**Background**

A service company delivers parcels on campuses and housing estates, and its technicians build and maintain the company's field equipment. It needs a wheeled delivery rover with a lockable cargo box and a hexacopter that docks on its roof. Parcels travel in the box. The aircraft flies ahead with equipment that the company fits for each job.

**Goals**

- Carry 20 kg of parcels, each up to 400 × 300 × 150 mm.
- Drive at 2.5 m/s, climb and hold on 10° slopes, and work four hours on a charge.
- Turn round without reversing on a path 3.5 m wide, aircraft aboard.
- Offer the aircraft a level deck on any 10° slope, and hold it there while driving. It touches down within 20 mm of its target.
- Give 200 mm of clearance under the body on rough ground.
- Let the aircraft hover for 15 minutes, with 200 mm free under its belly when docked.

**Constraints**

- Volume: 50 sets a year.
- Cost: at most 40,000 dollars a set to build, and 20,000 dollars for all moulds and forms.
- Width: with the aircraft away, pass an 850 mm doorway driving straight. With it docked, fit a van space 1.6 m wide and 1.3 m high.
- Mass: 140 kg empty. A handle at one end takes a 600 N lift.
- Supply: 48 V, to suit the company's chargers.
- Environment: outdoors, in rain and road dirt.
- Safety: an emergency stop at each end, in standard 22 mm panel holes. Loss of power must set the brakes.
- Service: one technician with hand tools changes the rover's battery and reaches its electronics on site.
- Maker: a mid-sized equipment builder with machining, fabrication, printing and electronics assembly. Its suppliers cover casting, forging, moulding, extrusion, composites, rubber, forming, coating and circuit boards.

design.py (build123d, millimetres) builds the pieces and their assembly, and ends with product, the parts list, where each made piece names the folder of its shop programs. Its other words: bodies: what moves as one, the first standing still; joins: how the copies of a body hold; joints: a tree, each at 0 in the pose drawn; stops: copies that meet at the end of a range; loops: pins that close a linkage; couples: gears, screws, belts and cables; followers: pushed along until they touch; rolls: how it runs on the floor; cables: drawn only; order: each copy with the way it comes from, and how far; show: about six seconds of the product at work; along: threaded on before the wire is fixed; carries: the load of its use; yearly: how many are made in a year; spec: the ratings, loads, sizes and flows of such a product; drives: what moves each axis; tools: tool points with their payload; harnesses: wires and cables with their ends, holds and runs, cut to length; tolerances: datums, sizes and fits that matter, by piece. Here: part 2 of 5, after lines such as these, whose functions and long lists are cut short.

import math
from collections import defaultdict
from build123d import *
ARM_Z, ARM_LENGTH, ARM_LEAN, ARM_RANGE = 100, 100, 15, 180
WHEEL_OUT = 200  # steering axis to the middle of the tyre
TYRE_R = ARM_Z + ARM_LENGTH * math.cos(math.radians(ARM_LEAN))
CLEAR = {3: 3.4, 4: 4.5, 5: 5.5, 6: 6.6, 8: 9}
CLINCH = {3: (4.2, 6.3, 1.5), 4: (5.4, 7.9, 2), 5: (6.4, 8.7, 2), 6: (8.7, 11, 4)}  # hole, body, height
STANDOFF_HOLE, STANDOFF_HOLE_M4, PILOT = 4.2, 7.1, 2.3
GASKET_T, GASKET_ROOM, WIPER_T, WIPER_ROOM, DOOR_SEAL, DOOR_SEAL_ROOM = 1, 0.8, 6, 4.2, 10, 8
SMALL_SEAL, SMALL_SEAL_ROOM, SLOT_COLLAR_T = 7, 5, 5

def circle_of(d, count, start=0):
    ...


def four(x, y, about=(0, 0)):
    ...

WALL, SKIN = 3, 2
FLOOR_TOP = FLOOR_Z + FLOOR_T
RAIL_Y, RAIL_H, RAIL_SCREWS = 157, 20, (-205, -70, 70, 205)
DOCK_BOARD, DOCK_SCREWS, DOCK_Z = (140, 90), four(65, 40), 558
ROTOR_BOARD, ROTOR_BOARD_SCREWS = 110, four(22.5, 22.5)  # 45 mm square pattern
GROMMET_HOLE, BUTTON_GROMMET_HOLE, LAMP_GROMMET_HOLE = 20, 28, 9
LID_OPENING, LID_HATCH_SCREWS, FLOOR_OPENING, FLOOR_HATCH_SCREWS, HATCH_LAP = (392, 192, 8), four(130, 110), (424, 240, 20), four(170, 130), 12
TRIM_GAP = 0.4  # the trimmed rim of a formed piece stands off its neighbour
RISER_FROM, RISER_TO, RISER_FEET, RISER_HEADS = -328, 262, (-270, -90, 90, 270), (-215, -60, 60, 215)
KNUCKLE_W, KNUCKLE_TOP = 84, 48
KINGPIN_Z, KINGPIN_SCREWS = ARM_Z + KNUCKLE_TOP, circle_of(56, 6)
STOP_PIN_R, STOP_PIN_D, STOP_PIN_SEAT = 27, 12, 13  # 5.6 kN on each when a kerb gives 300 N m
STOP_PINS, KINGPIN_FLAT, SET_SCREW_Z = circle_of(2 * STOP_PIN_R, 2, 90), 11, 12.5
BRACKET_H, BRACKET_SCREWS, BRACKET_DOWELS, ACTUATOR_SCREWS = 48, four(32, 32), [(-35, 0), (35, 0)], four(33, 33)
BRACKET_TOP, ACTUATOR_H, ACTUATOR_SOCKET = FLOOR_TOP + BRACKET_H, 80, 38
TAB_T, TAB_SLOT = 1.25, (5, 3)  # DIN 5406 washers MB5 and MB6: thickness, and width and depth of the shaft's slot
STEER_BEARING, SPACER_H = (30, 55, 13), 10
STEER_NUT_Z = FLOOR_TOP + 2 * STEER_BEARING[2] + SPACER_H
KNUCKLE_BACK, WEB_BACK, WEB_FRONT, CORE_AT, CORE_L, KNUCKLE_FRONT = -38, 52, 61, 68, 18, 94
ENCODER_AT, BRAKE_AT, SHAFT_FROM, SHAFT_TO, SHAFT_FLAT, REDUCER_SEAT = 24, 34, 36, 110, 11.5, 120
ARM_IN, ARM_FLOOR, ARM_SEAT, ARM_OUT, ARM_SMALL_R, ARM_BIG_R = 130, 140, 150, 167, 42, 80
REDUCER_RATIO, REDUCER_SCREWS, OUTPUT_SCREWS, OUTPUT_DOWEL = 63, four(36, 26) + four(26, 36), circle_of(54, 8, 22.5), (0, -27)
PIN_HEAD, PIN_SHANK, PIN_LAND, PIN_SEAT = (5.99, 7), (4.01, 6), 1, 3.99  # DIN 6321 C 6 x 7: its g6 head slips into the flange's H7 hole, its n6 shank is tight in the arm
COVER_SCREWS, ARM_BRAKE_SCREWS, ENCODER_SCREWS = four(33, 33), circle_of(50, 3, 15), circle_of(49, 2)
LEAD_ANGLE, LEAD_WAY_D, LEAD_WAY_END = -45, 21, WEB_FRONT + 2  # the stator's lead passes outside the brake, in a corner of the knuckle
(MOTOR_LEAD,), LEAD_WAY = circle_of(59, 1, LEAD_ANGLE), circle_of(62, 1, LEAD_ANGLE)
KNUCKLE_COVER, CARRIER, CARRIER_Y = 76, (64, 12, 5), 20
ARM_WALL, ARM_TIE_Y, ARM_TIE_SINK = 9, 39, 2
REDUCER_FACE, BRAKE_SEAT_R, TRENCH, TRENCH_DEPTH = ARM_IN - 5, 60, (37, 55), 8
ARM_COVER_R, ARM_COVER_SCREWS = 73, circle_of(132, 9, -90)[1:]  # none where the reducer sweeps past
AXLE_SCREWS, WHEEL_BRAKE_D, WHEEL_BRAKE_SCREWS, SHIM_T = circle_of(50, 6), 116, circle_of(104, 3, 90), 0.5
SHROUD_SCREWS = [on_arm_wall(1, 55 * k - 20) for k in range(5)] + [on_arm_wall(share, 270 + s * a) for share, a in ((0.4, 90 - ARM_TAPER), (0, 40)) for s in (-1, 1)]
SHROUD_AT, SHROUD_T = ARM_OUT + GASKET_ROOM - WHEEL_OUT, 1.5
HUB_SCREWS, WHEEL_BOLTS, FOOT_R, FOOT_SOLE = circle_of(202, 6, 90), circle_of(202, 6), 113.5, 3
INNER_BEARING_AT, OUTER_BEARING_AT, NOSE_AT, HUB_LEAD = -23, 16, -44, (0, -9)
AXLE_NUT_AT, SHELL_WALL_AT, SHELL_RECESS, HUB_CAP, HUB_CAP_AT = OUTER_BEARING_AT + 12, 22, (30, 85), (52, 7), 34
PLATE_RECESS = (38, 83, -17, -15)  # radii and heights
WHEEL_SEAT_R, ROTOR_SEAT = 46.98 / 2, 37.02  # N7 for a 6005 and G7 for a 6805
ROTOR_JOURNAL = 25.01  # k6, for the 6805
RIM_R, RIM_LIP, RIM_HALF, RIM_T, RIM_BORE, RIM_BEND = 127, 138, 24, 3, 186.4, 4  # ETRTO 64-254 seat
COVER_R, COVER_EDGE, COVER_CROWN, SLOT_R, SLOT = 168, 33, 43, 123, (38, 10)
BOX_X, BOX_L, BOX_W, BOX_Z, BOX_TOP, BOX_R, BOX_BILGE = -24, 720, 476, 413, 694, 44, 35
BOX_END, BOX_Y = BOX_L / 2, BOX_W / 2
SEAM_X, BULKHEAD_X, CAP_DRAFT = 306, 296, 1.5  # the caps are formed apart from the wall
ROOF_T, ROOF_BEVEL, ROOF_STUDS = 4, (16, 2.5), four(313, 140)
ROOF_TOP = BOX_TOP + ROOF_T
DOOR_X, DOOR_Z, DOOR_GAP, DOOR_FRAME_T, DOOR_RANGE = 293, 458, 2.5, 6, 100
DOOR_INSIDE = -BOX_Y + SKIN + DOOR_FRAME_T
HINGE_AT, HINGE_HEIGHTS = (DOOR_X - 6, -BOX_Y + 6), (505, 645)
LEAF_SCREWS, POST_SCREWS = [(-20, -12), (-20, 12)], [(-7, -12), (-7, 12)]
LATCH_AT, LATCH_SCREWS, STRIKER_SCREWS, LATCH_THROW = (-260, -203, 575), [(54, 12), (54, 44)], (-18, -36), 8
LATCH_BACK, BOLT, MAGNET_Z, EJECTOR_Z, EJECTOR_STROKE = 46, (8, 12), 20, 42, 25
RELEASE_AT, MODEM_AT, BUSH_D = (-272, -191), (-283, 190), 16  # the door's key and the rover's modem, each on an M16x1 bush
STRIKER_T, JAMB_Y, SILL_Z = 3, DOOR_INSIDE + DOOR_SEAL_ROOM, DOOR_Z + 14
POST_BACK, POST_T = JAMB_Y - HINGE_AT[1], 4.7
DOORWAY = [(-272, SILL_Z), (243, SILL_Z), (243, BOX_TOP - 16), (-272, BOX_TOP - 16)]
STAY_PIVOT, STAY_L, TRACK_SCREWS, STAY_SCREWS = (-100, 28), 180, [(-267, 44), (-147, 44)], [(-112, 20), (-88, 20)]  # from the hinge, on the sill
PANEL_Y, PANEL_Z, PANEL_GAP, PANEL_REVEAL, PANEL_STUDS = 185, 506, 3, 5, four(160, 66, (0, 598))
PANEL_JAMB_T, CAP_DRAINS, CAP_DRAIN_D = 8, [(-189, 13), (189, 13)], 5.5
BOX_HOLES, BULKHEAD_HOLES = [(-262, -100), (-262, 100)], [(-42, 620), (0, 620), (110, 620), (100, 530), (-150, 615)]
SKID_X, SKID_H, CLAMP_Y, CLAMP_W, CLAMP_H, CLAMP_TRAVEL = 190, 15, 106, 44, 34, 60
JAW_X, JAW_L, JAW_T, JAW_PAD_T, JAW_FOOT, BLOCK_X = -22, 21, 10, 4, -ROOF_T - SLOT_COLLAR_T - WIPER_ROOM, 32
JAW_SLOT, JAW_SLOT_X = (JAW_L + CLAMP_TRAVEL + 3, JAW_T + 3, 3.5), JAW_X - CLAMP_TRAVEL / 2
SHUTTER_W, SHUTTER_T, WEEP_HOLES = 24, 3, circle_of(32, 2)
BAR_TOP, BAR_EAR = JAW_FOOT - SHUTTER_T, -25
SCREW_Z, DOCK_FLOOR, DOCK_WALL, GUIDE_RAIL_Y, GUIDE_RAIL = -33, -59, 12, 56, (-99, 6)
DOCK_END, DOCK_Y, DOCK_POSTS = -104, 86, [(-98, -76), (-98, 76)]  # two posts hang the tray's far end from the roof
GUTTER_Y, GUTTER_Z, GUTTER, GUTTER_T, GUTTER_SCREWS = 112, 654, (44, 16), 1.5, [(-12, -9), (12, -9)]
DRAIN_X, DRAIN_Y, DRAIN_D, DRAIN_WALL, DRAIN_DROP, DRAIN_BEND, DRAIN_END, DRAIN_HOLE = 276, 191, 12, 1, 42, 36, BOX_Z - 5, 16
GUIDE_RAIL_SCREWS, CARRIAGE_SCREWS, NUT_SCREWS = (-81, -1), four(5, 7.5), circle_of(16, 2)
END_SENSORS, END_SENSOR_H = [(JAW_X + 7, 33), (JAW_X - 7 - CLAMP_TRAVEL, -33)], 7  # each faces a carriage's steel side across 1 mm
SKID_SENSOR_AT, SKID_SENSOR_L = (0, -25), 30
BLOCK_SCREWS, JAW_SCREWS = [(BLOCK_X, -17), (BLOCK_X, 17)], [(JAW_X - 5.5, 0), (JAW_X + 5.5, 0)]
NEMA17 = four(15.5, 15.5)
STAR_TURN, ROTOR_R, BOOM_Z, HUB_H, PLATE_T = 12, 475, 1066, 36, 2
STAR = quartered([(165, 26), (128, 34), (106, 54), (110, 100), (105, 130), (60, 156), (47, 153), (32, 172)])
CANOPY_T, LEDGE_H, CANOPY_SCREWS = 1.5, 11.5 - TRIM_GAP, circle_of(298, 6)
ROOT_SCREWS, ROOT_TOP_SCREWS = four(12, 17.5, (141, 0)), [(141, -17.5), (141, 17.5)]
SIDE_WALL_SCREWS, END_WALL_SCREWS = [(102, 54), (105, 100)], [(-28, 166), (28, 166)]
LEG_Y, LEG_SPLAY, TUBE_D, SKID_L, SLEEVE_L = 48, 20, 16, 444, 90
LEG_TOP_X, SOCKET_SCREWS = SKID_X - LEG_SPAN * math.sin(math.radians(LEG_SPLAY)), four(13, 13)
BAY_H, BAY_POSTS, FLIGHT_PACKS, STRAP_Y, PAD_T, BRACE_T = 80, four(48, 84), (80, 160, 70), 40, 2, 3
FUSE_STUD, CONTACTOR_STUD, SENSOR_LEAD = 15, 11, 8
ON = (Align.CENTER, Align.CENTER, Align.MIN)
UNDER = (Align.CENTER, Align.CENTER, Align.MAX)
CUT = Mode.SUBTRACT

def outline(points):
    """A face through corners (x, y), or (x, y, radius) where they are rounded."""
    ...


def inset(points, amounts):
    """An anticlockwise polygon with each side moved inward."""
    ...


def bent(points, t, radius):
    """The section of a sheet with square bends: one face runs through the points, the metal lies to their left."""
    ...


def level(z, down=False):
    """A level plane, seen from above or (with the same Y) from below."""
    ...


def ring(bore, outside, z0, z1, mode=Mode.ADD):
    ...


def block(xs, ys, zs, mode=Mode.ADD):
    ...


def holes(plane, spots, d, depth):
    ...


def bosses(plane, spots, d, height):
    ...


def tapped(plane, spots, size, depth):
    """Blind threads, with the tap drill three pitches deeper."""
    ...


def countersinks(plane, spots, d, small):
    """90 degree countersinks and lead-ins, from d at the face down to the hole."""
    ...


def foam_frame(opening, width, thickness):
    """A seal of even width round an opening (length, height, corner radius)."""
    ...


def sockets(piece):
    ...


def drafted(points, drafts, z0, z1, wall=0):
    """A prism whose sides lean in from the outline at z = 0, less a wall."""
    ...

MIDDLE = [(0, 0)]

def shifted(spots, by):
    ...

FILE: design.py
# ================================================================ Steering
def make_corner_bracket():
    top, under = level(BRACKET_H), level(0, down=True)
    with BuildPart() as bracket:
        with BuildSketch():
            RectangleRounded(82, 82, 8)
            with Locations((0, -48), (0, 48)):
                SlotOverall(54, 24, mode=CUT)
        extrude(amount=BRACKET_H)
        holes(top, MIDDLE, 50, BRACKET_H)
        holes(under, MIDDLE, STEER_BEARING[1], STEER_NUT_Z - FLOOR_TOP)  # H7, for two 7006
        countersinks(under, MIDDLE, STEER_BEARING[1] + 1, STEER_BEARING[1])
        holes(top, MIDDLE, 66, 8)
        countersinks(top, MIDDLE, 67, 66)
        tapped(under, BRACKET_SCREWS, 8, 16)
        holes(under, BRACKET_DOWELS, 6, 12)
        tapped(top, ACTUATOR_SCREWS, 6, 13)
    return bracket.part


def make_bearing_spacer():
    with BuildPart() as spacer:
        ring(48, STEER_BEARING[1] - 0.2, 0, SPACER_H)
        chamfer(spacer.edges().filter_by(GeomType.CIRCLE), 0.3)
    return spacer.part


def tab_slot(d, z0, z1):
    """The slot for a tab washer's tongue, on the +Y side of a shaft."""
    with BuildSketch(Plane.XZ.offset(TAB_SLOT[1] - d / 2)) as slot:
        with Locations((0, (z0 + z1) / 2)):
            SlotCenterToCenter(z1 - z0, TAB_SLOT[0], rotation=90)
    extrude(slot.sketch, -2 * TAB_SLOT[1], mode=CUT)


def make_kingpin():
    seat, thread, top = FLOOR_TOP - KINGPIN_Z, STEER_NUT_Z + 9.5 - KINGPIN_Z, 86
    with BuildPart() as pin:
        with BuildSketch(Plane.XZ):
            add(outline([(8, -3), (11.5, -3), (11.98, -2.5), (11.98, 0), (36, 0), (36, 6), (18.5, 6, 2), (18.5, seat), (15, seat),
                         (15, thread - 1), (14, thread), (12.98, thread), (12.98, top - 1), (12, top), (8, top), (7, top - 1), (7, -2)]))
        revolve(axis=Axis.Z)
        for ys in ((-15, -KINGPIN_FLAT), (KINGPIN_FLAT, 15)):  # two flats take the actuator's torque, and a set screw takes up their play
            block((-15, 15), ys, (thread + 0.5, top), CUT)
        tab_slot(STEER_BEARING[0], STEER_NUT_Z - 0.5 - KINGPIN_Z, thread + 1)
        holes(level(6), KINGPIN_SCREWS, CLEAR[6], 6)
        holes(level(6), STOP_PINS, STOP_PIN_D, 6)
    return pin.part


def make_steering_actuator():
    with BuildPart() as case:
        with BuildSketch():
            RectangleRounded(82, 82, 8)
        extrude(amount=8)
        ring(0, 80, 8, ACTUATOR_H)
        ring(0, 65.96, -2.5, 0)
        ring(0, 44.2, -3, ACTUATOR_H - 4, CUT)
        holes(level(ACTUATOR_H), MIDDLE, 16, 4)
        countersinks(level(ACTUATOR_H), MIDDLE, 22, 16)
        holes(level(8), ACTUATOR_SCREWS, CLEAR[6], 8)
        block((-10, 10), (-44, -36), (ACTUATOR_SOCKET - 8, ACTUATOR_SOCKET + 8))
        holes(Plane.XZ.offset(41), [(0, SET_SCREW_Z)], 8.6, 22)
        sockets("Steering actuator")
    return case.part


def make_steering_output():  # its socket is broached to IT7
    with BuildPart() as output:
        ring(16, 44, -2, ACTUATOR_H - 4.1)
        with BuildSketch(level(-2)):
            Circle(13)
            Rectangle(30, 2 * KINGPIN_FLAT + 0.04, mode=Mode.INTERSECT)
        extrude(amount=21, mode=CUT)
        holes(Plane.XZ.offset(22), [(0, SET_SCREW_Z)], 8, 12)
    return output.part


# ================================================================ Arm drive (Z outward, Y up)
def knuckle_section():
    half = KNUCKLE_W / 2
    return outline([(-half, -half, 5), (half, -half, 5), (half, KNUCKLE_TOP, 5), (-half, KNUCKLE_TOP, 5)])


def make_knuckle():
    front, back, top = level(KNUCKLE_FRONT), level(KNUCKLE_BACK, down=True), Plane((0, KNUCKLE_TOP, 0), (1, 0, 0), (0, 1, 0))
    with BuildPart() as knuckle:
        with BuildSketch(level(KNUCKLE_BACK)):
            add(knuckle_section())
        extrude(amount=KNUCKLE_FRONT - KNUCKLE_BACK)
        holes(front, MIDDLE, 69, KNUCKLE_FRONT - CORE_AT)  # one bore centres stator and reducer
        countersinks(front, MIDDLE, 70, 69)
        holes(front, MIDDLE, 66, KNUCKLE_FRONT - WEB_FRONT)
        holes(level(WEB_FRONT), MIDDLE, ROTOR_SEAT, 7)
        holes(level(WEB_FRONT), MIDDLE, 33, 10)
        holes(back, MIDDLE, 62, WEB_BACK - KNUCKLE_BACK)
        with Locations((0, -10.5, KNUCKLE_BACK)):  # its lower corners are cleared, for lightness
            add(case(67, 46, WEB_BACK - KNUCKLE_BACK, 13.5), mode=CUT)
        holes(level(WEB_FRONT), ARM_BRAKE_SCREWS, CLEAR[4], 10)
        holes(level(LEAD_WAY_END), LEAD_WAY, LEAD_WAY_D, LEAD_WAY_END - KNUCKLE_BACK)  # the stator's plugs pass here
        tapped(front, REDUCER_SCREWS, 5, 11)
        tapped(back, COVER_SCREWS, 4, 9)
        holes(top, MIDDLE, 16, 22)
        holes(top, MIDDLE, 24, 3.5)
        countersinks(top, MIDDLE, 25.2, 24)
        tapped(top, KINGPIN_SCREWS, 6, 12)
        holes(top, STOP_PINS, STOP_PIN_D, STOP_PIN_SEAT)
        with BuildSketch(back):  # the loom carrier's seat
            with Locations((0, CARRIER_Y)):
                SlotOverall(*CARRIER[:2])
        extrude(amount=-CARRIER[2], mode=CUT)
    return knuckle.part


def knuckle_lid(thickness):
    with BuildPart() as lid:
        add(case(KNUCKLE_COVER, KNUCKLE_COVER, thickness, 5))
        holes(level(thickness), COVER_SCREWS, CLEAR[4], thickness)
    return lid.part


def make_knuckle_cover():
    return knuckle_lid(SKIN)


def make_knuckle_gasket():
    return knuckle_lid(GASKET_T)


def make_loom_carrier():  # bridges the bore, so that the loom is tied to its post before the cover goes on
    length, width, thickness = CARRIER
    with BuildPart() as carrier:
        with BuildSketch():
            SlotOverall(length - 0.4, width - 0.3)
        extrude(amount=thickness)
        block((-6, 6), (-5, 5), (0, -KNUCKLE_BACK - 5))
        block((-6, 6), (-2.5, 2.5), (-KNUCKLE_BACK - 10, -KNUCKLE_BACK - 8), CUT)
    return carrier.part


def shaft_bore(z0, z1):
    """The bore with a flat that takes the rotor shaft's torque."""
    with BuildSketch(level(z0)) as bore:
        Circle(12.52)
        with Locations((0, SHAFT_FLAT + 0.04)):
            Rectangle(30, 5, align=(Align.CENTER, Align.MIN), mode=CUT)
    extrude(bore.sketch, z1 - z0, mode=CUT)


def make_rotor_shaft():
    with BuildPart() as shaft:
        for d, z0, z1 in ((ROTOR_JOURNAL, SHAFT_FROM, WEB_FRONT), (28.6, WEB_FRONT, CORE_AT), (25, CORE_AT, SHAFT_TO)):
            ring(18, d, z0, z1)
        rims = shaft.edges().filter_by(GeomType.CIRCLE).group_by(Axis.Z)
        chamfer(rims[0] + rims[-1], 0.5)
        for zs in ((SHAFT_FROM, WEB_BACK), (SHAFT_TO - 19, SHAFT_TO)):
            block((-10, 10), (SHAFT_FLAT, 15), zs, CUT)
    return shaft.part


def make_arm_stator():
    with BuildPart() as stator:
        ring(48, 68.96, 0, CORE_L)
        ring(49, 64, -4, CORE_L + 4)
    return stator.part


def make_arm_rotor():
    with BuildPart() as rotor:
        ring(25.04, 47, 0, CORE_L)
    return rotor.part


def make_reducer_case():
    face = level(REDUCER_FACE)
    with BuildPart() as case:
        with BuildSketch(level(KNUCKLE_FRONT)):
            RectangleRounded(KNUCKLE_W, KNUCKLE_W, 5)
        extrude(amount=REDUCER_FACE - KNUCKLE_FRONT)
        ring(0, 68.96, KNUCKLE_FRONT - 3, KNUCKLE_FRONT)
        holes(level(ARM_IN), MIDDLE, 72.2, 18)
        holes(face, MIDDLE, 34.2, 40)
        holes(face, REDUCER_SCREWS, CLEAR[5], 40)
        holes(face, REDUCER_SCREWS, 9.5, REDUCER_FACE - REDUCER_SEAT)
    return case.part


def make_reducer_input():
    with BuildPart() as sleeve:
        ring(18, 34, KNUCKLE_FRONT - 2, SHAFT_TO + 1.9)
        shaft_bore(KNUCKLE_FRONT - 2, SHAFT_TO + 0.2)
    return sleeve.part


def make_reducer_output():
    with BuildPart() as flange:
        ring(18, 72, ARM_IN - 17.9, ARM_IN)
        ring(18, 39.96, ARM_IN, ARM_IN + 2)
        holes(level(ARM_IN), OUTPUT_SCREWS, 6, 13)
        holes(level(ARM_IN), [OUTPUT_DOWEL], 6, 10)
    return flange.part


def make_diamond_pin():  # stands on its shoulder, with its two lands along X
    (head, height), (shank, length) = PIN_HEAD, PIN_SHANK
    with BuildPart() as pin:
        with BuildSketch(Plane.XZ):
            add(outline([(0, -length), (shank / 2 - 0.3, -length), (shank / 2, 1.2 - length), (shank / 2, 0), (head / 2, 0), (head / 2, height - 4), (head / 2 - 1, height), (0, height)]))
        revolve(axis=Axis.Z)
        with BuildSketch():
            Circle(head)
            add(outline([(3, PIN_LAND / 2), (0, 2.5), (-3, PIN_LAND / 2), (-3, -PIN_LAND / 2), (0, -2.5), (3, -PIN_LAND / 2)]), mode=CUT)
        extrude(amount=height, mode=CUT)
    return pin.part


def make_arm_brake():
    with BuildPart() as brake:
        ring(33, 58, BRAKE_AT, WEB_BACK)
        ring(0, 42, WEB_BACK - 6.1, WEB_BACK - 2.9, CUT)
        holes(level(WEB_BACK), ARM_BRAKE_SCREWS, 4, 9)
        holes(level(BRAKE_AT, down=True), ENCODER_SCREWS, 3, 7)
        sockets("Arm brake")
    return brake.part


def make_arm_brake_disc():
    with BuildPart() as disc:
        ring(0, 32, SHAFT_FROM + 1, WEB_BACK - 1)
        ring(0, 41, WEB_BACK - 6, WEB_BACK - 3)
        shaft_bore(SHAFT_FROM, WEB_BACK)
    return disc.part


def make_arm_encoder():
    with BuildPart() as encoder:
        with BuildSketch(level(BRAKE_AT)):
            SlotOverall(57, 9)
        extrude(amount=-3)
        ring(0, 40, ENCODER_AT, BRAKE_AT)
        holes(level(BRAKE_AT), MIDDLE, 26, 10)
        holes(level(BRAKE_AT), ENCODER_SCREWS, CLEAR[3], 3)
        sockets("Arm encoder")
    return encoder.part


def make_arm_encoder_ring():
    with BuildPart() as magnet:
        ring(16, 25.94, ENCODER_AT + 1, BRAKE_AT - 1)
    return magnet.part


def make_wire_tube():
    with BuildPart() as tube:
        with BuildSketch(Plane.XZ):
            add(outline([(7, ENCODER_AT), (7.6, ENCODER_AT), (7.97, ENCODER_AT + 0.5), (7.97, ARM_FLOOR), (11, ARM_FLOOR), (11, ARM_FLOOR + 2),
                         (8, ARM_FLOOR + 2), (6.5, ARM_FLOOR + 0.5), (6.5, ENCODER_AT + 0.5)]))
        revolve(axis=Axis.Z)
    return tube.part


def arm_outline(within):
    """Two circles and the tangents between them."""
    small, big = ARM_SMALL_R - within, ARM_BIG_R - within
    sine = (big - small) / ARM_LENGTH
    side = [(r * math.sqrt(1 - sine**2), y - r * sine) for r, y in ((small, 0), (big, ARM_LENGTH))]
    other = [(-x, y) for x, y in side]
    with BuildSketch() as shape:
        with BuildLine():
            Line(*side)
            ThreePointArc(side[1], (0, ARM_LENGTH + big), other[1])
            Line(*other)
            ThreePointArc(other[0], (0, -small), side[0])
        make_face()
    return shape.sketch


def make_eccentric_arm():
    hub, inner = (0, ARM_LENGTH), level(ARM_IN, down=True)
    with BuildPart() as arm:
        with BuildSketch(level(ARM_IN)):
            add(arm_outline(0))
        extrude(amount=ARM_OUT - ARM_IN)
        fillet(arm.edges().group_by(Axis.Z)[0], 5)
        with BuildSketch(level(ARM_FLOOR)):  # room for brake, screws and loom
            add(arm_outline(ARM_WALL))
        extrude(amount=ARM_OUT - ARM_FLOOR, mode=CUT)
        with BuildSketch(level(ARM_FLOOR)):  # the brake's seat round the axle's foot, with a channel for the loom
            with Locations(hub):
                Circle(BRAKE_SEAT_R)
                Circle(32, mode=CUT)
            Rectangle(24, ARM_LENGTH, align=(Align.CENTER, Align.MIN), mode=CUT)
        extrude(amount=ARM_SEAT - ARM_FLOOR)
        with Locations((0, ARM_TIE_Y + 1, ARM_FLOOR - ARM_TIE_SINK)):
            add(case(22, 20, ARM_TIE_SINK, 5.5), mode=CUT)
        with BuildSketch(level(ARM_IN)):  # the hub motor's plugs and their slack lie in this trench
            with BuildLine(mode=Mode.PRIVATE) as path:
                CenterArc(hub, sum(TRENCH) / 2, -60, 300)
            SlotArc(path.edges()[0], TRENCH[1] - TRENCH[0])
        extrude(amount=TRENCH_DEPTH, mode=CUT)
        with BuildSketch(level(ARM_IN)):  # the window by which lead and loom reach it
            side = [(6, -5, 5.5), (6, -36, 8), (32, -28, 6), (32, -44, 6), (12, -48, 6)]
            with Locations(hub):
                add(outline(side + [(-x, *rest) for x, *rest in side[::-1]]))
        extrude(amount=ARM_SEAT - ARM_IN, mode=CUT)
        holes(inner, MIDDLE, 40, 2.5)
        countersinks(inner, MIDDLE, 41, 40)
        holes(level(ARM_FLOOR), MIDDLE, 16, 10)
        holes(level(ARM_FLOOR), OUTPUT_SCREWS, CLEAR[6], 10)
        holes(inner, [OUTPUT_DOWEL], PIN_SEAT, PIN_SHANK[1] + 0.5)  # reamed in one set-up with the spigot's bore
        countersinks(inner, [OUTPUT_DOWEL], PIN_SEAT + 0.6, PIN_SEAT)
        for d, depth in ((5, 7.2), (4.2, 8.45)):  # blind, so the face toward the body stays smooth
            holes(level(ARM_FLOOR), shifted(AXLE_SCREWS, hub), d, depth)
        holes(level(ARM_SEAT), shifted(WHEEL_BRAKE_SCREWS, hub), 4, ARM_SEAT - ARM_IN - TRENCH_DEPTH)
        tapped(level(ARM_OUT), shifted(SHROUD_SCREWS, hub), 4, 9.5)
        tapped(inner, shifted(ARM_COVER_SCREWS, hub), 4, 6)
    return arm.part


def arm_lid(thickness):
    with BuildPart() as lid:
        with BuildSketch() as shape:
            Circle(ARM_COVER_R)
            with Locations((0, -ARM_LENGTH)):  # round the reducer's flange
                Circle(37.5, mode=CUT)
            fillet(shape.vertices().filter_by_position(Axis.Y, -ARM_COVER_R, -1), 3)
        extrude(amount=thickness)
        holes(level(thickness), ARM_COVER_SCREWS, CLEAR[4], thickness)
    return lid.part


def make_arm_cover():
    return arm_lid(SKIN)


def make_arm_gasket():
    return arm_lid(GASKET_T)


# ================================================================ Wheel (Z outward)
def make_axle():
    foot, tip = ARM_FLOOR - WHEEL_OUT, AXLE_NUT_AT + 10
    with BuildPart() as axle:
        with BuildSketch(Plane.XZ):
            add(outline([(0, foot), (31.5, foot), (31.97, foot + 0.5), (31.97, foot + 6), (15, foot + 6, 2), (15, INNER_BEARING_AT - 0.5), (14.5, INNER_BEARING_AT),
                         (12.5, INNER_BEARING_AT), (12.5, tip - 1), (11.5, tip), (0, tip)]))
        revolve(axis=Axis.Z)
        with BuildSketch(Plane.XZ.offset(5)):  # keyway, and the way of the motor's leads
            add(outline([(-4, foot + 9), (4, foot + 9), (4, tip + 1), (-4, tip + 1)]))
        extrude(amount=12, mode=CUT)
        with BuildSketch(level(foot)):
            add(outline([(-6, -34), (6, -34), (6, -4.5, 5.5), (-6, -4.5, 5.5)]))
        extrude(amount=13, mode=CUT)
        holes(level(foot + 6), AXLE_SCREWS, CLEAR[5], 6)
        tab_slot(25, AXLE_NUT_AT - 0.5, tip)
    return axle.part


def make_keyway_sealant():  # shuts the keyway round the motor's lead, under the wear sleeve
    with BuildPart() as filling:
        with BuildSketch():
            Circle(14.95)
            with Locations((0, -5)):
                Rectangle(8, 15, align=(Align.CENTER, Align.MAX), mode=Mode.INTERSECT)
        extrude(amount=8)
        holes(level(8), [HUB_LEAD], 5.6, 8)
    return filling.part


def make_hub_shell():
    z, wall, (boss, rim) = OUTER_BEARING_AT, SHELL_WALL_AT, SHELL_RECESS
    seat, top = HUB_CAP[0] / 2, HUB_CAP_AT + HUB_CAP[1]
    with BuildPart() as shell:
        with BuildSketch(Plane.XZ):
            add(outline([(88.5, -11), (108, -11), (108, -RIM_T), (93, -RIM_T), (93, wall + 3), (92, wall + 4), (boss, wall + 4, 2), (boss, top - 1), (boss - 1, top),
                         (seat + 0.5, top), (seat, top - 1), (seat, HUB_CAP_AT), (seat - 1, HUB_CAP_AT), (seat - 1, AXLE_NUT_AT + 3), (21.75, AXLE_NUT_AT + 3),
                         (21.75, AXLE_NUT_AT), (WHEEL_SEAT_R, AXLE_NUT_AT), (WHEEL_SEAT_R, z + 0.5), (24, z), (boss, z), (boss, wall), (rim, wall), (rim, z), (88, z), (88, -10.5)]))
        revolve(axis=Axis.Z)
        holes(level(-RIM_T), WHEEL_BOLTS, 6, 8)
        holes(level(-RIM_T), HUB_SCREWS, CLEAR[4], 8)
    return shell.part


def make_hub_cap():  # its rubber rim is 0.2 larger than its H8 seat
    d, height = HUB_CAP
    with BuildPart() as cap:
        ring(0, d + 0.2, 0, height)
        chamfer(cap.edges().filter_by(GeomType.CIRCLE), 0.4)
        ring(0, d - 4, 0, height - 1.5, CUT)
    return cap.part


def make_hub_plate():
    z = INNER_BEARING_AT
    with BuildPart() as plate:
        with BuildSketch(Plane.XZ):
            add(outline([(20.5, NOSE_AT), (23.5, NOSE_AT), (24, NOSE_AT + 0.5), (24, z - 6), (29.5, z - 6), (30, z - 5.5), (30, -17, 2), (108, -17), (108, -11), (87.97, -11), (87.97, -8.5), (87.5, -8),
                         (84, -8), (84, -11), (24, -11), (WHEEL_SEAT_R, -11.5), (WHEEL_SEAT_R, z), (18, z), (18, NOSE_AT + 5), (20, NOSE_AT + 5), (20, NOSE_AT + 0.5)]))
        revolve(axis=Axis.Z)
        for xs in ((-26, -22.5), (22.5, 26)):  # two flats drive the brake's disc
            block(xs, (-15, 15), (NOSE_AT, NOSE_AT + 10), CUT)
        ring(2 * PLATE_RECESS[0], 2 * PLATE_RECESS[1], *PLATE_RECESS[2:], CUT)
        holes(level(-11), HUB_SCREWS, 4, 6)
        holes(level(-11), WHEEL_BOLTS, CLEAR[6], 6)
    return plate.part


def make_wheel_stator():
    with BuildPart() as stator:
        ring(25.04, 32, INNER_BEARING_AT + 12, OUTER_BEARING_AT - SHIM_T)
        ring(32, 112, 3, 7)
        with BuildSketch(level(-5)):
            Circle(80)
            Circle(55, mode=CUT)
            with PolarLocations(79, 27):
                Rectangle(5, 3, mode=CUT)
        extrude(amount=20)
        ring(118, 152, -9, 19)  # windings
        ring(70, 108, 1.4, 3)  # Hall and encoder board
        block((-3.97, 3.97), (-13, -5.2), (-6, 14))  # key, from which the leads come
    return stator.part


def make_wheel_magnet_ring():
    with BuildPart() as magnets:
        ring(161.2, 175.94, -6, 16)
        chamfer(magnets.edges().filter_by(GeomType.CIRCLE), 0.6)
    return magnets.part


def make_wheel_brake():
    z = ARM_SEAT - WHEEL_OUT
    with BuildPart() as brake:
        ring(66, WHEEL_BRAKE_D, z, z + 16)
        ring(0, 94, z + 8.9, z + 12.1, CUT)
        holes(level(z + 16), WHEEL_BRAKE_SCREWS, CLEAR[4], 16)
        holes(level(z + 16), WHEEL_BRAKE_SCREWS, 8, 5)
        sockets("Wheel brake")
    return brake.part


def make_wheel_brake_disc():
    with BuildPart() as disc:
        ring(0, 60, NOSE_AT, NOSE_AT + 9)
        ring(0, 93, NOSE_AT + 3, NOSE_AT + 6)
        with BuildSketch(level(NOSE_AT)):
            Circle(24.05)
            Rectangle(45.1, 50, mode=Mode.INTERSECT)
        extrude(amount=9, mode=CUT)
    return disc.part


def make_wheel_shroud():
    with BuildPart() as shroud:
        ring(54, 2 * (ARM_LENGTH + ARM_SMALL_R), 0, SHROUD_T)
        holes(level(SHROUD_T), SHROUD_SCREWS, CLEAR[4], SHROUD_T)
    return shroud.part


def make_shroud_gasket():
    with BuildPart() as gasket:
        with BuildSketch():
            with Locations((0, -ARM_LENGTH)):
                add(arm_outline(0))
                add(arm_outline(ARM_WALL), mode=CUT)
        extrude(amount=-GASKET_T)
        holes(Plane.XY, SHROUD_SCREWS, CLEAR[4], GASKET_T)
    return gasket.part


def make_v_ring():  # turns with the hub; its lip presses on the shroud's face, at z = 0
    with BuildPart() as seal:
        with BuildSketch(Plane.XZ):
            add(outline([(29.3, 7), (33.5, 7), (35, 2.8), (32, 2.8), (36, 0.3), (35.4, -0.3), (29.3, 2.3)]))
        revolve(axis=Axis.Z)
    return seal.part


def make_rim_half():
    big, small = RIM_BEND + RIM_T, RIM_BEND
    with BuildPart() as rim:
        with BuildSketch(Plane.XZ):
            add(outline([(RIM_BORE / 2, 0), (RIM_R, 0, big), (RIM_R, RIM_HALF, small), (RIM_LIP, RIM_HALF), (RIM_LIP, RIM_HALF + RIM_T),
                         (RIM_R - RIM_T, RIM_HALF + RIM_T, big), (RIM_R - RIM_T, RIM_T, small), (RIM_BORE / 2, RIM_T)]))
        revolve(axis=Axis.Z)
        holes(level(RIM_T), WHEEL_BOLTS, CLEAR[6], RIM_T)
        holes(level(RIM_T), HUB_SCREWS, 8.5, RIM_T)
        holes(level(RIM_T), circle_of(2 * FOOT_R, 3, 90), CLINCH[4][0], RIM_T)
    return rim.part

def make_tyre():
    seat, bead = RIM_R - 2.6, RIM_HALF + 1  # it is stretched over the rim and squeezed between its halves
    side = [(seat, bead, RIM_BEND + 0.2), (RIM_LIP + 1, bead), (156, 32, 30), (TYRE_R, 32, 31)]
    with BuildPart() as tyre:
        with BuildSketch(Plane.XZ):
            add(outline(side + [(r, -z, *rest) for r, z, *rest in side[::-1]]))
            with Locations((TYRE_R, -11), (TYRE_R, 11)):
                Rectangle(9, 2.5, mode=CUT)
        revolve(axis=Axis.Z)
        with Locations(*[Rot(0, 0, 10 * k + 2.5 * s) * Pos(TYRE_R - 8, 0, 22 * s) * Rot(0, -42 * s, 0) * Rot(25 * s, 0, 0) for k in range(36) for s in (-1, 1)]):
            Box(6, 2, 17, mode=CUT)
        with Locations(*[Rot(0, 0, 10 * k + 5) * Pos(TYRE_R, 0, 0) * Rot(25, 0, 0) for k in range(36)]):  # sipes across the middle rib
            Box(6, 1.5, 24, mode=CUT)
    return tyre.part


def cover_dome(lift=0, foot=COVER_EDGE - 3):
    """What lies under the wheel cover's inside, or under its outside when lifted by the wall."""
    rise, radius = COVER_CROWN - COVER_EDGE, COVER_R + 6
    ball = (COVER_R**2 + rise**2) / (2 * rise)
    edge = COVER_CROWN + lift - ball + math.sqrt(ball**2 - radius**2)
    with BuildPart() as dome:
        with BuildSketch(Plane.XZ):
            with BuildLine():
                TangentArc((0, COVER_CROWN + lift), (radius, edge), tangent=(1, 0))
                Polyline((radius, edge), (radius + 2, foot), (0, foot), (0, COVER_CROWN + lift))
            make_face()
        revolve(axis=Axis.Z)
    return dome.part


def make_wheel_cover():
    with BuildPart() as cover:
        with BuildSketch(level(COVER_EDGE - 2)):
            Circle(COVER_R)
            with PolarLocations(SLOT_R, 6, 90):
                SlotOverall(*SLOT, mode=CUT)
        extrude(amount=20)
        add(cover_dome(SKIN), mode=Mode.INTERSECT)
        add(cover_dome(), mode=CUT)
    return cover.part


def foot_well():
    with BuildPart() as well:
        with Locations((FOOT_R, 0, RIM_T + FOOT_SOLE)):
            Cone(3.75, 4.5, COVER_CROWN, align=ON)
        bosses(level(RIM_T), [(FOOT_R, 0)], CLEAR[4], FOOT_SOLE)
    return well.part


def make_cover_foot():
    """Backs a slot of the wheel cover and stands on the rim; its screw is reached through the slot."""
    with BuildPart() as foot:
        with BuildSketch():
            with Locations((SLOT_R, 0)):
                SlotOverall(SLOT[0] + 10, SLOT[1] + 10)
        extrude(amount=COVER_CROWN)
        add(cover_dome(-2.5, foot=-1), mode=CUT)
        with Locations((FOOT_R, 0, RIM_T)):
            Cone(6, 6.8, COVER_CROWN, align=ON)
        add(cover_dome(foot=0), mode=Mode.INTERSECT)
        add(foot_well(), mode=CUT)
    return foot.part


# ================================================================ Cargo box
def door_outline(grow=0, hinge_corner=18):
    x, z, top = DOOR_X + grow, DOOR_Z - grow, BOX_TOP - DOOR_GAP + grow
    return outline([(-x, z, 18 + grow), (x, z, hinge_corner), (x, top), (-x, top)])


def box_screws():
    return [(x + (RISER_FROM + RISER_TO) / 2 - BOX_X, y) for x in RISER_HEADS for y in (-RAIL_Y, RAIL_Y)]


def make_box_wall():
    with BuildPart() as wall:
        with BuildSketch(Plane.YZ):
            add(bent([(-BOX_Y, BOX_TOP), (-BOX_Y, BOX_Z), (BOX_Y, BOX_Z), (BOX_Y, BOX_TOP)], SKIN, BOX_BILGE - SKIN))
        extrude(amount=SEAM_X, both=True)
        with BuildSketch(Plane.XZ.offset(BOX_Y)):
            add(door_outline(DOOR_GAP, 7))
        extrude(amount=-SKIN, mode=CUT)
        holes(level(BOX_Z + SKIN), box_screws(), 7.5, SKIN)
        holes(level(BOX_Z + SKIN), BOX_HOLES, GROMMET_HOLE, SKIN)
        holes(level(BOX_Z + SKIN), four(DRAIN_X, DRAIN_Y)[:2], DRAIN_HOLE, SKIN)
        with Locations((-BOX_X, 0, BOX_Z)):  # the lid's hatch comes up through here
            add(case(*FLOOR_OPENING[:2], SKIN, FLOOR_OPENING[2]), mode=CUT)
        holes(level(BOX_Z + SKIN), shifted(FLOOR_HATCH_SCREWS, (-BOX_X, 0)), CLINCH[4][0], SKIN)
        holes(level(BOX_Z + SKIN), [RELEASE_AT], BUSH_D + 0.3, SKIN)
        bilge = Plane(Pos(0, BOX_BILGE - BOX_Y, BOX_Z + BOX_BILGE) * Rot(140, 0, 0)).offset(BOX_BILGE + 1)
        holes(bilge, [(-240, 0), (0, 0), (240, 0)], 6.5, 2 * SKIN)  # they drain the gutter between door and jamb
    return wall.part


def make_floor_hatch():
    length, width, radius = FLOOR_OPENING
    with BuildPart() as hatch:
        add(case(length + 2 * HATCH_LAP, width + 3 * HATCH_LAP, SKIN, radius))
        holes(level(SKIN), FLOOR_HATCH_SCREWS, CLEAR[4], SKIN)
    return hatch.part


def bulkhead_blank():  # its corner reliefs are filled with seam sealer after welding
    x, y, low, bend, lap = BULKHEAD_X, BOX_Y - SKIN, BOX_Z + SKIN, 2 * SKIN + 3, SEAM_X + 8
    side_from, side_to, foot, head = BOX_Z + BOX_BILGE + 2, BOX_TOP - 20, BOX_Y - BOX_BILGE - 3, BOX_Y - 24
    web = [(foot, low + bend), (y - bend, side_from), (y - bend, side_to), (head, BOX_TOP - bend)]
    face = Plane.YZ.offset(x + SKIN)
    with BuildPart() as bulkhead:
        with BuildSketch(face):
            add(outline(web + [(-a, b) for a, b in web[::-1]]))
        extrude(amount=-SKIN)
        with BuildSketch(level(side_from)):
            add(bent([(lap, y), (x, y), (x, y - bend)], SKIN, SKIN))
            add(bent([(x, bend - y), (x, -y), (lap, -y)], SKIN, SKIN))
        extrude(amount=side_to - side_from)
        with BuildSketch(Plane.XZ):
            add(bent([(x, low + bend), (x, low), (lap, low)], SKIN, SKIN))
        extrude(amount=foot, both=True)
        with BuildSketch(Plane.XZ):
            add(bent([(x + 28, BOX_TOP), (x, BOX_TOP), (x, BOX_TOP - bend)], SKIN, SKIN))
        extrude(amount=head, both=True)
        holes(level(BOX_TOP), ROOF_STUDS[:2], 7, SKIN)
        holes(face, PANEL_STUDS, CLEAR[4], SKIN)
        holes(face, gutter_screws(), CLINCH[4][0], SKIN)
    return bulkhead.part


def hinge_screws(spots):
    return [spot for z in HINGE_HEIGHTS for spot in shifted(spots, (HINGE_AT[0], z))]


def latch_nuts():
    return [(-y, z) for y, z in shifted(LATCH_SCREWS, LATCH_AT[1:])]


def make_front_bulkhead():
    return bulkhead_blank()


def make_rear_bulkhead():
    face = Plane.YZ.offset(BULKHEAD_X + SKIN)
    with BuildPart() as wall:
        add(bulkhead_blank())
        holes(face, latch_nuts(), CLINCH[4][0], SKIN)
        holes(face, shifted(DOCK_SCREWS, (0, DOCK_Z)), STANDOFF_HOLE, SKIN)
        holes(face, BULKHEAD_HOLES, GROMMET_HOLE, SKIN)
        with BuildSketch(face):  # the rear clamp's shutters pass through
            with Locations(*[(y, ROOF_TOP + JAW_FOOT - SHUTTER_T / 2) for y in (-CLAMP_Y, CLAMP_Y)]):
                RectangleRounded(SHUTTER_W + 4, SHUTTER_T + 3, 1)
        extrude(amount=-SKIN, mode=CUT)
    return wall.part


def cap_body(wall=0):
    """An end of the box, from the seam outward along Z, with Y up; it runs on past the roof."""
    y, low = BOX_Y + 0.25, BOX_Z - 0.25
    with BuildPart() as body:
        add(drafted([(-y, low), (y, low), (y, BOX_TOP + 25), (-y, BOX_TOP + 25)], [CAP_DRAFT, CAP_DRAFT, 10, CAP_DRAFT], -4, BOX_END - SEAM_X - wall, wall))
        face = body.edges().group_by(Axis.Z)[-1].sort_by(Axis.X)
        fillet([face[0], face[-1]], BOX_R - wall)
        fillet(body.faces().sort_by(Axis.Y)[0].edges().filter_by_position(Axis.Z, 0, BOX_L), BOX_BILGE - wall)
    return body.part


def panel_outline(grow=0, reveal=0):
    y, z, top = PANEL_Y + grow, PANEL_Z + reveal - grow, BOX_TOP - PANEL_GAP + grow
    return outline([(-y, z, 3 + grow), (y, z, 3 + grow), (y, top), (-y, top)])


def make_box_cap():
    with BuildPart() as cap:
        add(cap_body())
        add(cap_body(SKIN), mode=CUT)
        block((-BOX_W, BOX_W), (0, BOX_TOP - TRIM_GAP), (0, BOX_L), Mode.INTERSECT)
        with BuildSketch():
            add(panel_outline(PANEL_GAP))
        extrude(amount=BOX_L, mode=CUT)
        holes(Plane.XZ.offset(SKIN - BOX_Z), CAP_DRAINS, CAP_DRAIN_D, 3 * SKIN)  # they drain the end bay outside the riser
    return cap.part


def make_end_panel():
    with BuildPart() as panel:
        with BuildSketch():
            add(panel_outline(reveal=PANEL_REVEAL))
        extrude(amount=-SKIN)
        holes(Plane.XY, PANEL_STUDS, 4, SKIN)
    return panel.part


def panel_opening(grow=0):
    """The way into an end bay, 10 mm inside the panel's edge."""
    y, z, top = PANEL_Y - 10 + grow, PANEL_Z + PANEL_REVEAL + 10 - grow, BOX_TOP - PANEL_GAP - 10 + grow
    return outline([(*corner, 8 + grow) for corner in ((-y, z), (y, z), (y, top), (-y, top))])


def make_panel_jamb():  # bonded behind the cap's rim and under the roof; its rebate backs the seal all round
    y, z = PANEL_Y + 8, PANEL_Z - 15
    with BuildPart() as jamb:
        with BuildSketch():
            add(outline([(-y, z, 4), (y, z, 4), (y, BOX_TOP), (-y, BOX_TOP)]))
            add(panel_opening(), mode=CUT)
        extrude(amount=-PANEL_JAMB_T)
        with BuildSketch():
            add(panel_outline(PANEL_GAP))
        extrude(amount=-SMALL_SEAL_ROOM - TRIM_GAP, mode=CUT)
    return jamb.part


def d_seal(opening, size, room):
    """A closed ring of hollow seal round an opening, drawn as its shut lid flattens it."""
    with BuildPart() as seal:
        for wall, mode in ((0, Mode.ADD), (1, CUT)):
            with BuildPart(mode=mode) as bulb:
                with BuildSketch(level(wall)):
                    add(opening(1 + size - wall))
                    add(opening(1 + wall), mode=CUT)
                extrude(amount=room + 0.3 - 2 * wall)
                fillet(bulb.edges().group_by(Axis.Z)[-1], 0.3 * size - wall)
    return seal.part


def make_panel_gasket():
    return d_seal(panel_opening, SMALL_SEAL, SMALL_SEAL_ROOM)


def make_door():
    with BuildPart() as door:
        with BuildSketch():
            add(door_outline())
            for x, depth in ((-DOOR_X, 6), (DOOR_X, 2)):  # the gap is wider along the upper half of each edge
                with Locations((x, BOX_TOP - 56)):
                    RectangleRounded(2 * depth, 124, depth - 0.5, mode=CUT)
        extrude(amount=-SKIN)
    return door.part


def doorway(grow=0):
    return outline([(*p, 8 + grow) for p in inset(DOORWAY, -grow)])


def make_door_frame():  # stiffens the door, and is the seal's land
    rim = inset(DOORWAY, [-12, -35, -12, -12])
    first, *rest = inset(rim, [16, 38, 16, 34])
    x, low = HINGE_AT[0] + STAY_PIVOT[0], first[1]
    ear = [(x - 40, low), (x - 20, SILL_Z + 28), (x + 20, SILL_Z + 28), (x + 36, low)]
    spots = hinge_screws(LEAF_SCREWS) + [(LATCH_AT[0], LATCH_AT[2] + z) for z in STRIKER_SCREWS] + shifted(STAY_SCREWS, (HINGE_AT[0], SILL_Z))
    with BuildPart() as frame:
        with BuildSketch():
            add(outline([(*p, 14) for p in rim]))
            add(outline([(*p, 8) for p in (first, *ear, *rest)]), mode=CUT)
        extrude(amount=DOOR_FRAME_T)
        holes(level(DOOR_FRAME_T), spots, 4, DOOR_FRAME_T)
    return frame.part


def make_door_sill():
    y = JAMB_Y + WALL
    with BuildPart() as sill:
        with BuildSketch(Plane.YZ.offset(DOORWAY[0][0] + 20)):
            add(bent([(y + 40, SILL_Z), (y, SILL_Z), (y, SILL_Z - 14)], SKIN, SKIN))
        extrude(amount=DOORWAY[1][0] - DOORWAY[0][0] - 20)
        holes(level(SILL_Z), shifted(TRACK_SCREWS, HINGE_AT), CLINCH[4][0], SKIN)
    return sill.part


def make_door_jamb():  # one ring behind all four edges of the door; it carries seal and hinges
    foot = BOX_Z + BOX_BILGE - math.sqrt((BOX_BILGE - SKIN) ** 2 - (JAMB_Y + BOX_Y - BOX_BILGE) ** 2)
    with BuildPart() as jamb:
        with BuildSketch():
            add(outline([(-BULKHEAD_X, foot), (BULKHEAD_X, foot), (BULKHEAD_X, BOX_TOP), (-BULKHEAD_X, BOX_TOP)]))
            add(doorway(), mode=CUT)
        extrude(amount=-WALL)
        holes(Plane.XY, hinge_screws(POST_SCREWS), CLEAR[5], WALL)
    return jamb.part


def make_door_seal():  # it pushes back with 22 N in all
    return d_seal(doorway, DOOR_SEAL, DOOR_SEAL_ROOM)


def stay_slide(angle):
    """Where the stay's slider stands along the sill when the door is so far open."""
    (x, y), = turned_by([STAY_PIVOT], angle)
    return x - math.sqrt(STAY_L**2 - (STAY_PIVOT[1] - y) ** 2)


def make_stay_track():  # the end of its slot stops the door
    shut, wide, y = stay_slide(0) - 3, stay_slide(DOOR_RANGE), STAY_PIVOT[1]
    with BuildPart() as track:
        block((shut - 10, wide + 10), (y - 10, y + 10), (0, 7))
        block((shut - 10, wide + 10), (y, y + 22), (0, 2))
        for z, width, height in ((2, 11, 3), (5, 6.1, 2)):
            with BuildSketch(level(z)):
                with Locations(((shut + wide) / 2, y)):
                    SlotCenterToCenter(wide - shut, width)
            extrude(amount=height, mode=CUT)
        holes(level(2), TRACK_SCREWS, CLEAR[4], 2)
    return track.part


def make_stay_arm():
    slider = (stay_slide(0), STAY_PIVOT[1])
    with BuildPart() as arm:
        with BuildSketch(level(7.1)):
            with Locations((STAY_PIVOT[0] - STAY_L / 2, STAY_PIVOT[1])):
                SlotCenterToCenter(STAY_L, 14)
        extrude(amount=2)
        for spot, shank, head in ((slider, 4.9, 2.9), (STAY_PIVOT, 9.1, 11.3)):  # rivets
            bosses(level(shank), [spot], 6, 2.2)
            bosses(level(head), [spot], 10, 2)
    return arm.part


def make_stay_bracket():
    (x, y), back = STAY_PIVOT, DOOR_INSIDE - HINGE_AT[1]
    with BuildPart() as bracket:
        block((x - 18, x + 18), (back, back + 3), (9.2, 27))
        block((x - 12, x + 12), (back, y + 8), (9.2, 11.2))
        holes(level(11.2), [STAY_PIVOT], 6.1, 2)
        holes(Plane.XZ.offset(-back), STAY_SCREWS, CLEAR[4], 3)
    return bracket.part


def make_hinge_post():
    with BuildPart() as post:
        with BuildSketch():
            Circle(3.8)
            add(outline([(-3.6, 0), (1.7, 0), (1.7, POST_BACK), (-3.6, POST_BACK)]))
            Circle(2.02, mode=CUT)
        extrude(amount=8, both=True)
        block((-14, 1.7), (POST_BACK - POST_T, POST_BACK), (-20, 20))
        holes(Plane.XZ.offset(POST_T - POST_BACK), POST_SCREWS, 4, POST_T)
    return post.part


def make_hinge_leaf():
    with BuildPart() as leaf:
        ring(0, 7.6, -20, 20)
        block((-28, 0), (2, 5), (-20, 20))
        block((-5, 5), (-5, 6), (-8.05, 8.05), CUT)
        ring(0, 4, -9, 9)
        holes(Plane.XZ.offset(-2), LEAF_SCREWS, CLEAR[4], 3)
    return leaf.part


def make_striker():
    y = DOOR_INSIDE - LATCH_AT[1]
    with BuildPart() as striker:
        with BuildSketch(Plane.YZ):
            add(bent([(13, -3), (y, -3), (y, -44)], STRIKER_T, STRIKER_T))
        extrude(amount=9, both=True)
        with BuildSketch(level(-3)):
            with Locations((0, -0.8)):
                RectangleRounded(BOLT[0] + 3, BOLT[1] + 2, 1)
        extrude(amount=-STRIKER_T, mode=CUT)
        holes(Plane.XZ.offset(-y), [(0, z) for z in STRIKER_SCREWS], CLEAR[4], STRIKER_T)
    return striker.part


def make_door_latch():
    x = -BULKHEAD_X - LATCH_AT[0]
    with BuildPart() as latch:
        block((x, 8), (-14, LATCH_BACK), (0, 55))
        block((x, x + 3), (LATCH_BACK, LATCH_BACK + 15), (0, 55))
        Box(BOLT[0] + 0.1, BOLT[1] + 0.1, 20 + LATCH_THROW, align=ON, mode=CUT)
        holes(Plane.XZ.offset(14), [(0, EJECTOR_Z)], 8.1, 50)
        holes(Plane.YZ.offset(x + 3), LATCH_SCREWS, CLEAR[4], 3)
    return latch.part


def make_latch_bolt():  # the striker lifts it by its bevel, so the door is pushed shut without power
    y = BOLT[1] / 2
    with BuildPart() as bolt:
        with BuildSketch(Plane.YZ):
            add(outline([(-y, -1), (y - 1, -8), (y, -8), (y, 20), (-y, 20)]))
        extrude(amount=BOLT[0] / 2, both=True)
    return bolt.part


def make_latch_ejector():  # throws the unlocked door's edge out far enough for fingers to go behind it
    with BuildPart() as plunger:
        bosses(Plane.XZ.offset(-36), [(0, EJECTOR_Z)], 8, 36 + LATCH_AT[1] - DOOR_INSIDE)
        fillet(plunger.edges().sort_by(Axis.Y)[0], 2)
    return plunger.part


def make_key_release():
    with BuildPart() as lock:
        ring(0, 20, -3, 0)
        ring(0, BUSH_D, 0, 22)
        ring(0, 6, 22, 28)
        block((-3.5, 3.5), (-0.8, 0.8), (-3, 10), CUT)
    return lock.part


def dock_studs():
    return [spot for x in (SKID_X, -SKID_X) for spot in shifted(DOCK_POSTS, (x, 0))]


def make_roof():
    with BuildPart() as roof:
        for z, within in ((0, 0), (ROOF_T - ROOF_BEVEL[1], 0), (ROOF_T, ROOF_BEVEL[0])):
            with BuildSketch(level(z)):
                RectangleRounded(BOX_L - 2 * within, BOX_W - 2 * within, BOX_R - within)
        loft(ruled=True)
        with BuildSketch():
            with Locations(*four(SKID_X, CLAMP_Y, (JAW_SLOT_X, 0))):
                RectangleRounded(*JAW_SLOT)
        extrude(amount=ROOF_T, mode=CUT)
        holes(level(ROOF_T), [spot for at in four(SKID_X, CLAMP_Y) for spot in shifted(BLOCK_SCREWS, at)], CLEAR[5], ROOF_T)
        holes(level(ROOF_T), shifted(circle_of(2 * SKID_X, 2), SKID_SENSOR_AT), 8.2, ROOF_T)
        holes(level(ROOF_T), [MODEM_AT], BUSH_D + 0.3, ROOF_T)
        holes(level(ROOF_T), ROOF_STUDS, 5, ROOF_T)  # the studs' heads lie flush under the coat
        holes(level(ROOF_T), dock_studs(), 4, ROOF_T)
    return roof.part


# ================================================================ Skid clamps
def at_both_jaws(spots):
    return shifted(spots, (0, -CLAMP_Y)) + shifted(spots, (0, CLAMP_Y))


def make_clamp_block():
    """Its narrow nose stops the bare tube and leaves room for tee and sleeve; a skid that lands on the slope slides off it."""
    with BuildPart() as seat:
        for x, width in ((TUBE_D / 2, JAW_T), (SKID_H + 1, CLAMP_W)):
            with BuildSketch(Plane.XZ):
                add(outline([(x, 0), (44, 0), (44, CLAMP_H, 4), (x + 11, CLAMP_H, 2), (x, SKID_H + 2, 3)]))
            extrude(amount=width / 2, both=True)
        with BuildSketch(Plane.YZ.offset(44)):
            with Locations((0, 20)):
                SlotOverall(30, 8)
        extrude(amount=-3, mode=CUT)
        tapped(level(0, down=True), [(-x, y) for x, y in BLOCK_SCREWS], 5, 10.5)
    return seat.part


def make_clamp_jaw():
    """Its blade pushes the skid across the roof to the block and hooks over it; its plate passes over a sleeve."""
    back, face, hook, tip = JAW_X - JAW_L / 2, JAW_X + JAW_L / 2, SKID_H + TUBE_D / 2 + 0.5, TUBE_D / 2
    with BuildPart() as jaw:
        with BuildSketch(Plane.XZ):
            add(outline([(back, JAW_FOOT), (face, JAW_FOOT), (face, hook, 3.3), (tip - 6, hook), (tip, hook + 3), (tip, CLAMP_H), (back, CLAMP_H)]))
        extrude(amount=JAW_T / 2, both=True)
        block((back, tip), (-CLAMP_W / 2, CLAMP_W / 2), (2 * SKID_H + 0.5, CLAMP_H))
        tapped(level(JAW_FOOT, down=True), [(-x, y) for x, y in JAW_SCREWS], 4, 10)
    return jaw.part


def make_jaw_liner():  # the shut jaw presses it 0.5 mm onto the tube, with about 30 N
    return case(JAW_T, 12, JAW_PAD_T, 1)


def make_slot_shutter():  # moves with the jaw and covers its slot over all of the travel; coated with PTFE
    with BuildPart() as shutter:
        with Locations((JAW_X, 0)):
            add(case(JAW_SLOT[0] + CLAMP_TRAVEL + 10, SHUTTER_W, SHUTTER_T))
        holes(level(SHUTTER_T), JAW_SCREWS, CLEAR[4], SHUTTER_T)
        holes(level(SHUTTER_T), shifted(WEEP_HOLES, (JAW_X, 0)), 5.5, SHUTTER_T)  # the slot drains into the gutter on both sides of the jaw
    return shutter.part


def make_slot_collar():  # carries the wiper, which so is too low to roll over
    return foam_frame(JAW_SLOT, 5, SLOT_COLLAR_T)


def make_slot_seal():  # a wiper of closed-cell EPDM sponge, ASTM D1056 2A1, squeezed by 30%: about 30 N on its shutter
    return foam_frame(JAW_SLOT, 5, WIPER_T)


def gutter_screws():
    return [spot for y in (-GUTTER_Y, GUTTER_Y) for spot in shifted(GUTTER_SCREWS, (y, GUTTER_Z))]


def make_gutter():  # runs under two slots, from bulkhead to bulkhead
    y, height = GUTTER[0] / 2, GUTTER[1]
    with BuildPart() as gutter:
        with BuildSketch(Plane.YZ):
            add(bent([(-y, height), (-y, 0), (y, 0), (y, height)], GUTTER_T, GUTTER_T))
        extrude(amount=BULKHEAD_X - SKIN, both=True)
        holes(level(GUTTER_T), [(DRAIN_X, 0)], DRAIN_D - 2 * DRAIN_WALL, GUTTER_T)
    return gutter.part


def make_gutter_end():
    with BuildPart() as plate:
        add(case(GUTTER[0], 2 * GUTTER[1], SKIN, 1))
        holes(level(SKIN), GUTTER_SCREWS, CLEAR[4], SKIN)
    return plate.part


def make_drain_pipe():  # two 45 degree bends carry it out past the riser
    jog = DRAIN_Y - GUTTER_Y
    with BuildPart() as pipe:
        with BuildLine(Plane.YZ) as path:
            FilletPolyline((0, 0), (0, -DRAIN_DROP), (jog, -DRAIN_DROP - jog), (jog, DRAIN_END - GUTTER_Z), radius=DRAIN_BEND)
        with BuildSketch():
            Circle(DRAIN_D / 2)
            Circle(DRAIN_D / 2 - DRAIN_WALL, mode=CUT)
        sweep(path=path.line)
    return pipe.part


def make_crossbar():
    low, end = DOCK_FLOOR + 10, CLAMP_Y + SHUTTER_W / 2
    side = [(GUIDE_RAIL_Y + 14, low), (GUIDE_RAIL_Y + 14, BAR_EAR, 6), (end, BAR_EAR), (end, BAR_TOP)]
    face = Plane((10, 0, SCREW_Z), (0, 1, 0), (1, 0, 0))
    carriages = [s for y in (-GUIDE_RAIL_Y, GUIDE_RAIL_Y) for s in shifted(CARRIAGE_SCREWS, (0, y))]
    with BuildPart() as bar:
        with BuildSketch(Plane.YZ):
            add(outline(side + [(-y, *rest) for y, *rest in side[::-1]]))
            with Locations((-29, SCREW_Z), (29, SCREW_Z)):
                RectangleRounded(26, 22, 6, mode=CUT)
        extrude(amount=10, both=True)
        holes(face, MIDDLE, 10.5, 20)
        tapped(face, NUT_SCREWS, 3, 8)
        holes(level(BAR_TOP), shifted(at_both_jaws(JAW_SCREWS), (-JAW_X, 0)), CLEAR[4], BAR_TOP - BAR_EAR)
        holes(level(BAR_TOP), carriages, CLEAR[3], BAR_TOP - low)
        holes(level(BAR_TOP), carriages, 6.5, BAR_TOP - low - 7)
    return bar.part


def tray_nuts():
    return [(x, y) for x in GUIDE_RAIL_SCREWS for y in (-GUIDE_RAIL_Y, GUIDE_RAIL_Y)] + END_SENSORS


def make_clamp_tray():
    wall = Plane.YZ.offset(DOCK_WALL + WALL)
    with BuildPart() as tray:
        with BuildSketch(Plane.XZ):
            add(bent([(BLOCK_X + 10, -ROOF_T), (DOCK_WALL, -ROOF_T), (DOCK_WALL, DOCK_FLOOR), (DOCK_END, DOCK_FLOOR)], WALL, WALL))
        extrude(amount=DOCK_Y, both=True)
        block((BLOCK_X - 10, BLOCK_X + 10), (-CLAMP_Y - 25, CLAMP_Y + 25), (-ROOF_T - WALL, -ROOF_T))
        holes(level(-ROOF_T), at_both_jaws(BLOCK_SCREWS), CLEAR[5], WALL)
        holes(wall, [(0, SCREW_Z)], 22.4, WALL)  # NEMA 17 face
        holes(wall, shifted(NEMA17, (0, SCREW_Z)), CLEAR[3], WALL)
        holes(level(DOCK_FLOOR), tray_nuts(), CLINCH[3][0], WALL)
        holes(level(DOCK_FLOOR), DOCK_POSTS, CLEAR[4], WALL)
        holes(level(DOCK_FLOOR), [SKID_SENSOR_AT] + [(x, y - math.copysign(SENSOR_LEAD, y)) for x, y in END_SENSORS], 5.5, WALL)
    return tray.part


def make_guide_rail():
    spots = [(x, 0) for x in GUIDE_RAIL_SCREWS]
    with BuildPart() as rail:
        block(GUIDE_RAIL, (-4.5, 4.5), (0, 6.5))
        for ys in ((-4.5, -3.5), (3.5, 4.5)):
            block(GUIDE_RAIL, ys, (3.5, 5), CUT)
        holes(level(6.5), spots, 3.5, 6.5)
        holes(level(6.5), spots, 6, 3.5)
    return rail.part


def make_guide_carriage():
    with BuildPart() as carriage:
        block((-14.5, 14.5), (-10, 10), (2, 10))
        block((-15, 15), (-4.53, 4.53), (0, 6.53), CUT)
        for ys in ((-4.6, -3.55), (3.55, 4.6)):
            block((-14.5, 14.5), ys, (3.53, 4.97))
        holes(level(10), CARRIAGE_SCREWS, 3, 4)
    return carriage.part


def make_clamp_stepper():
    with BuildPart() as motor:
        Box(42, 42, 34, align=UNDER)
        chamfer(motor.edges().filter_by(Axis.Z), 4)
        ring(0, 22, 0, 2)
        holes(level(2), MIDDLE, 8.1, 30)
        holes(Plane.XY, NEMA17, 3, 7)
    return motor.part


def make_lead_screw():
    with BuildPart() as screw:
        ring(0, 8, -27.9, 105)
    return screw.part


def make_lead_nut():
    with BuildPart() as nut:
        ring(8.05, 22, 0, 3.5)
        ring(8.05, 10.2, -11, 0)
        holes(level(3.5), NUT_SCREWS, CLEAR[3], 3.5)
    return nut.part


# ================================================================ Aircraft
def turned_by(spots, angle):
    return [tuple(Vector(spot).rotate(Axis.Z, angle))[:2] for spot in spots]


def sixfold(spots):
    return [spot for k in range(6) for spot in turned_by(spots, 60 * k)]


def hub_wall_screws():
    return [s for x, y in SIDE_WALL_SCREWS for s in four(x, y)] + four(*END_WALL_SCREWS[1])


def leg_screws():
    return [s for at in four(LEG_TOP_X, LEG_Y) for s in shifted(SOCKET_SCREWS, at)]


def make_lower_plate():
    with BuildPart() as plate:
        with BuildSketch():
            add(outline([(*p, 3) for p in STAR]))
            with Locations((0, 122), (0, -122)):
                RectangleRounded(50, 44, 10, mode=CUT)
        extrude(amount=-PLATE_T)
        holes(Plane.XY, sixfold(ROOT_SCREWS) + hub_wall_screws() + turned_by(leg_screws() + BAY_POSTS, -STAR_TURN), CLEAR[3], PLATE_T)
        holes(Plane.XY, ROTOR_BOARD_SCREWS, STANDOFF_HOLE, PLATE_T)
    return plate.part


def make_upper_plate():
    with BuildPart() as plate:
        with BuildSketch():
            add(outline([(*p, 3) for p in STAR]))
            with Locations((-64, 0), (64, 0)):
                RectangleRounded(52, 130, 16, mode=CUT)
        extrude(amount=PLATE_T)
        holes(level(PLATE_T), sixfold(ROOT_TOP_SCREWS), CLEAR[3], PLATE_T)
        holes(level(PLATE_T), CANOPY_SCREWS, STANDOFF_HOLE, PLATE_T)
    return plate.part
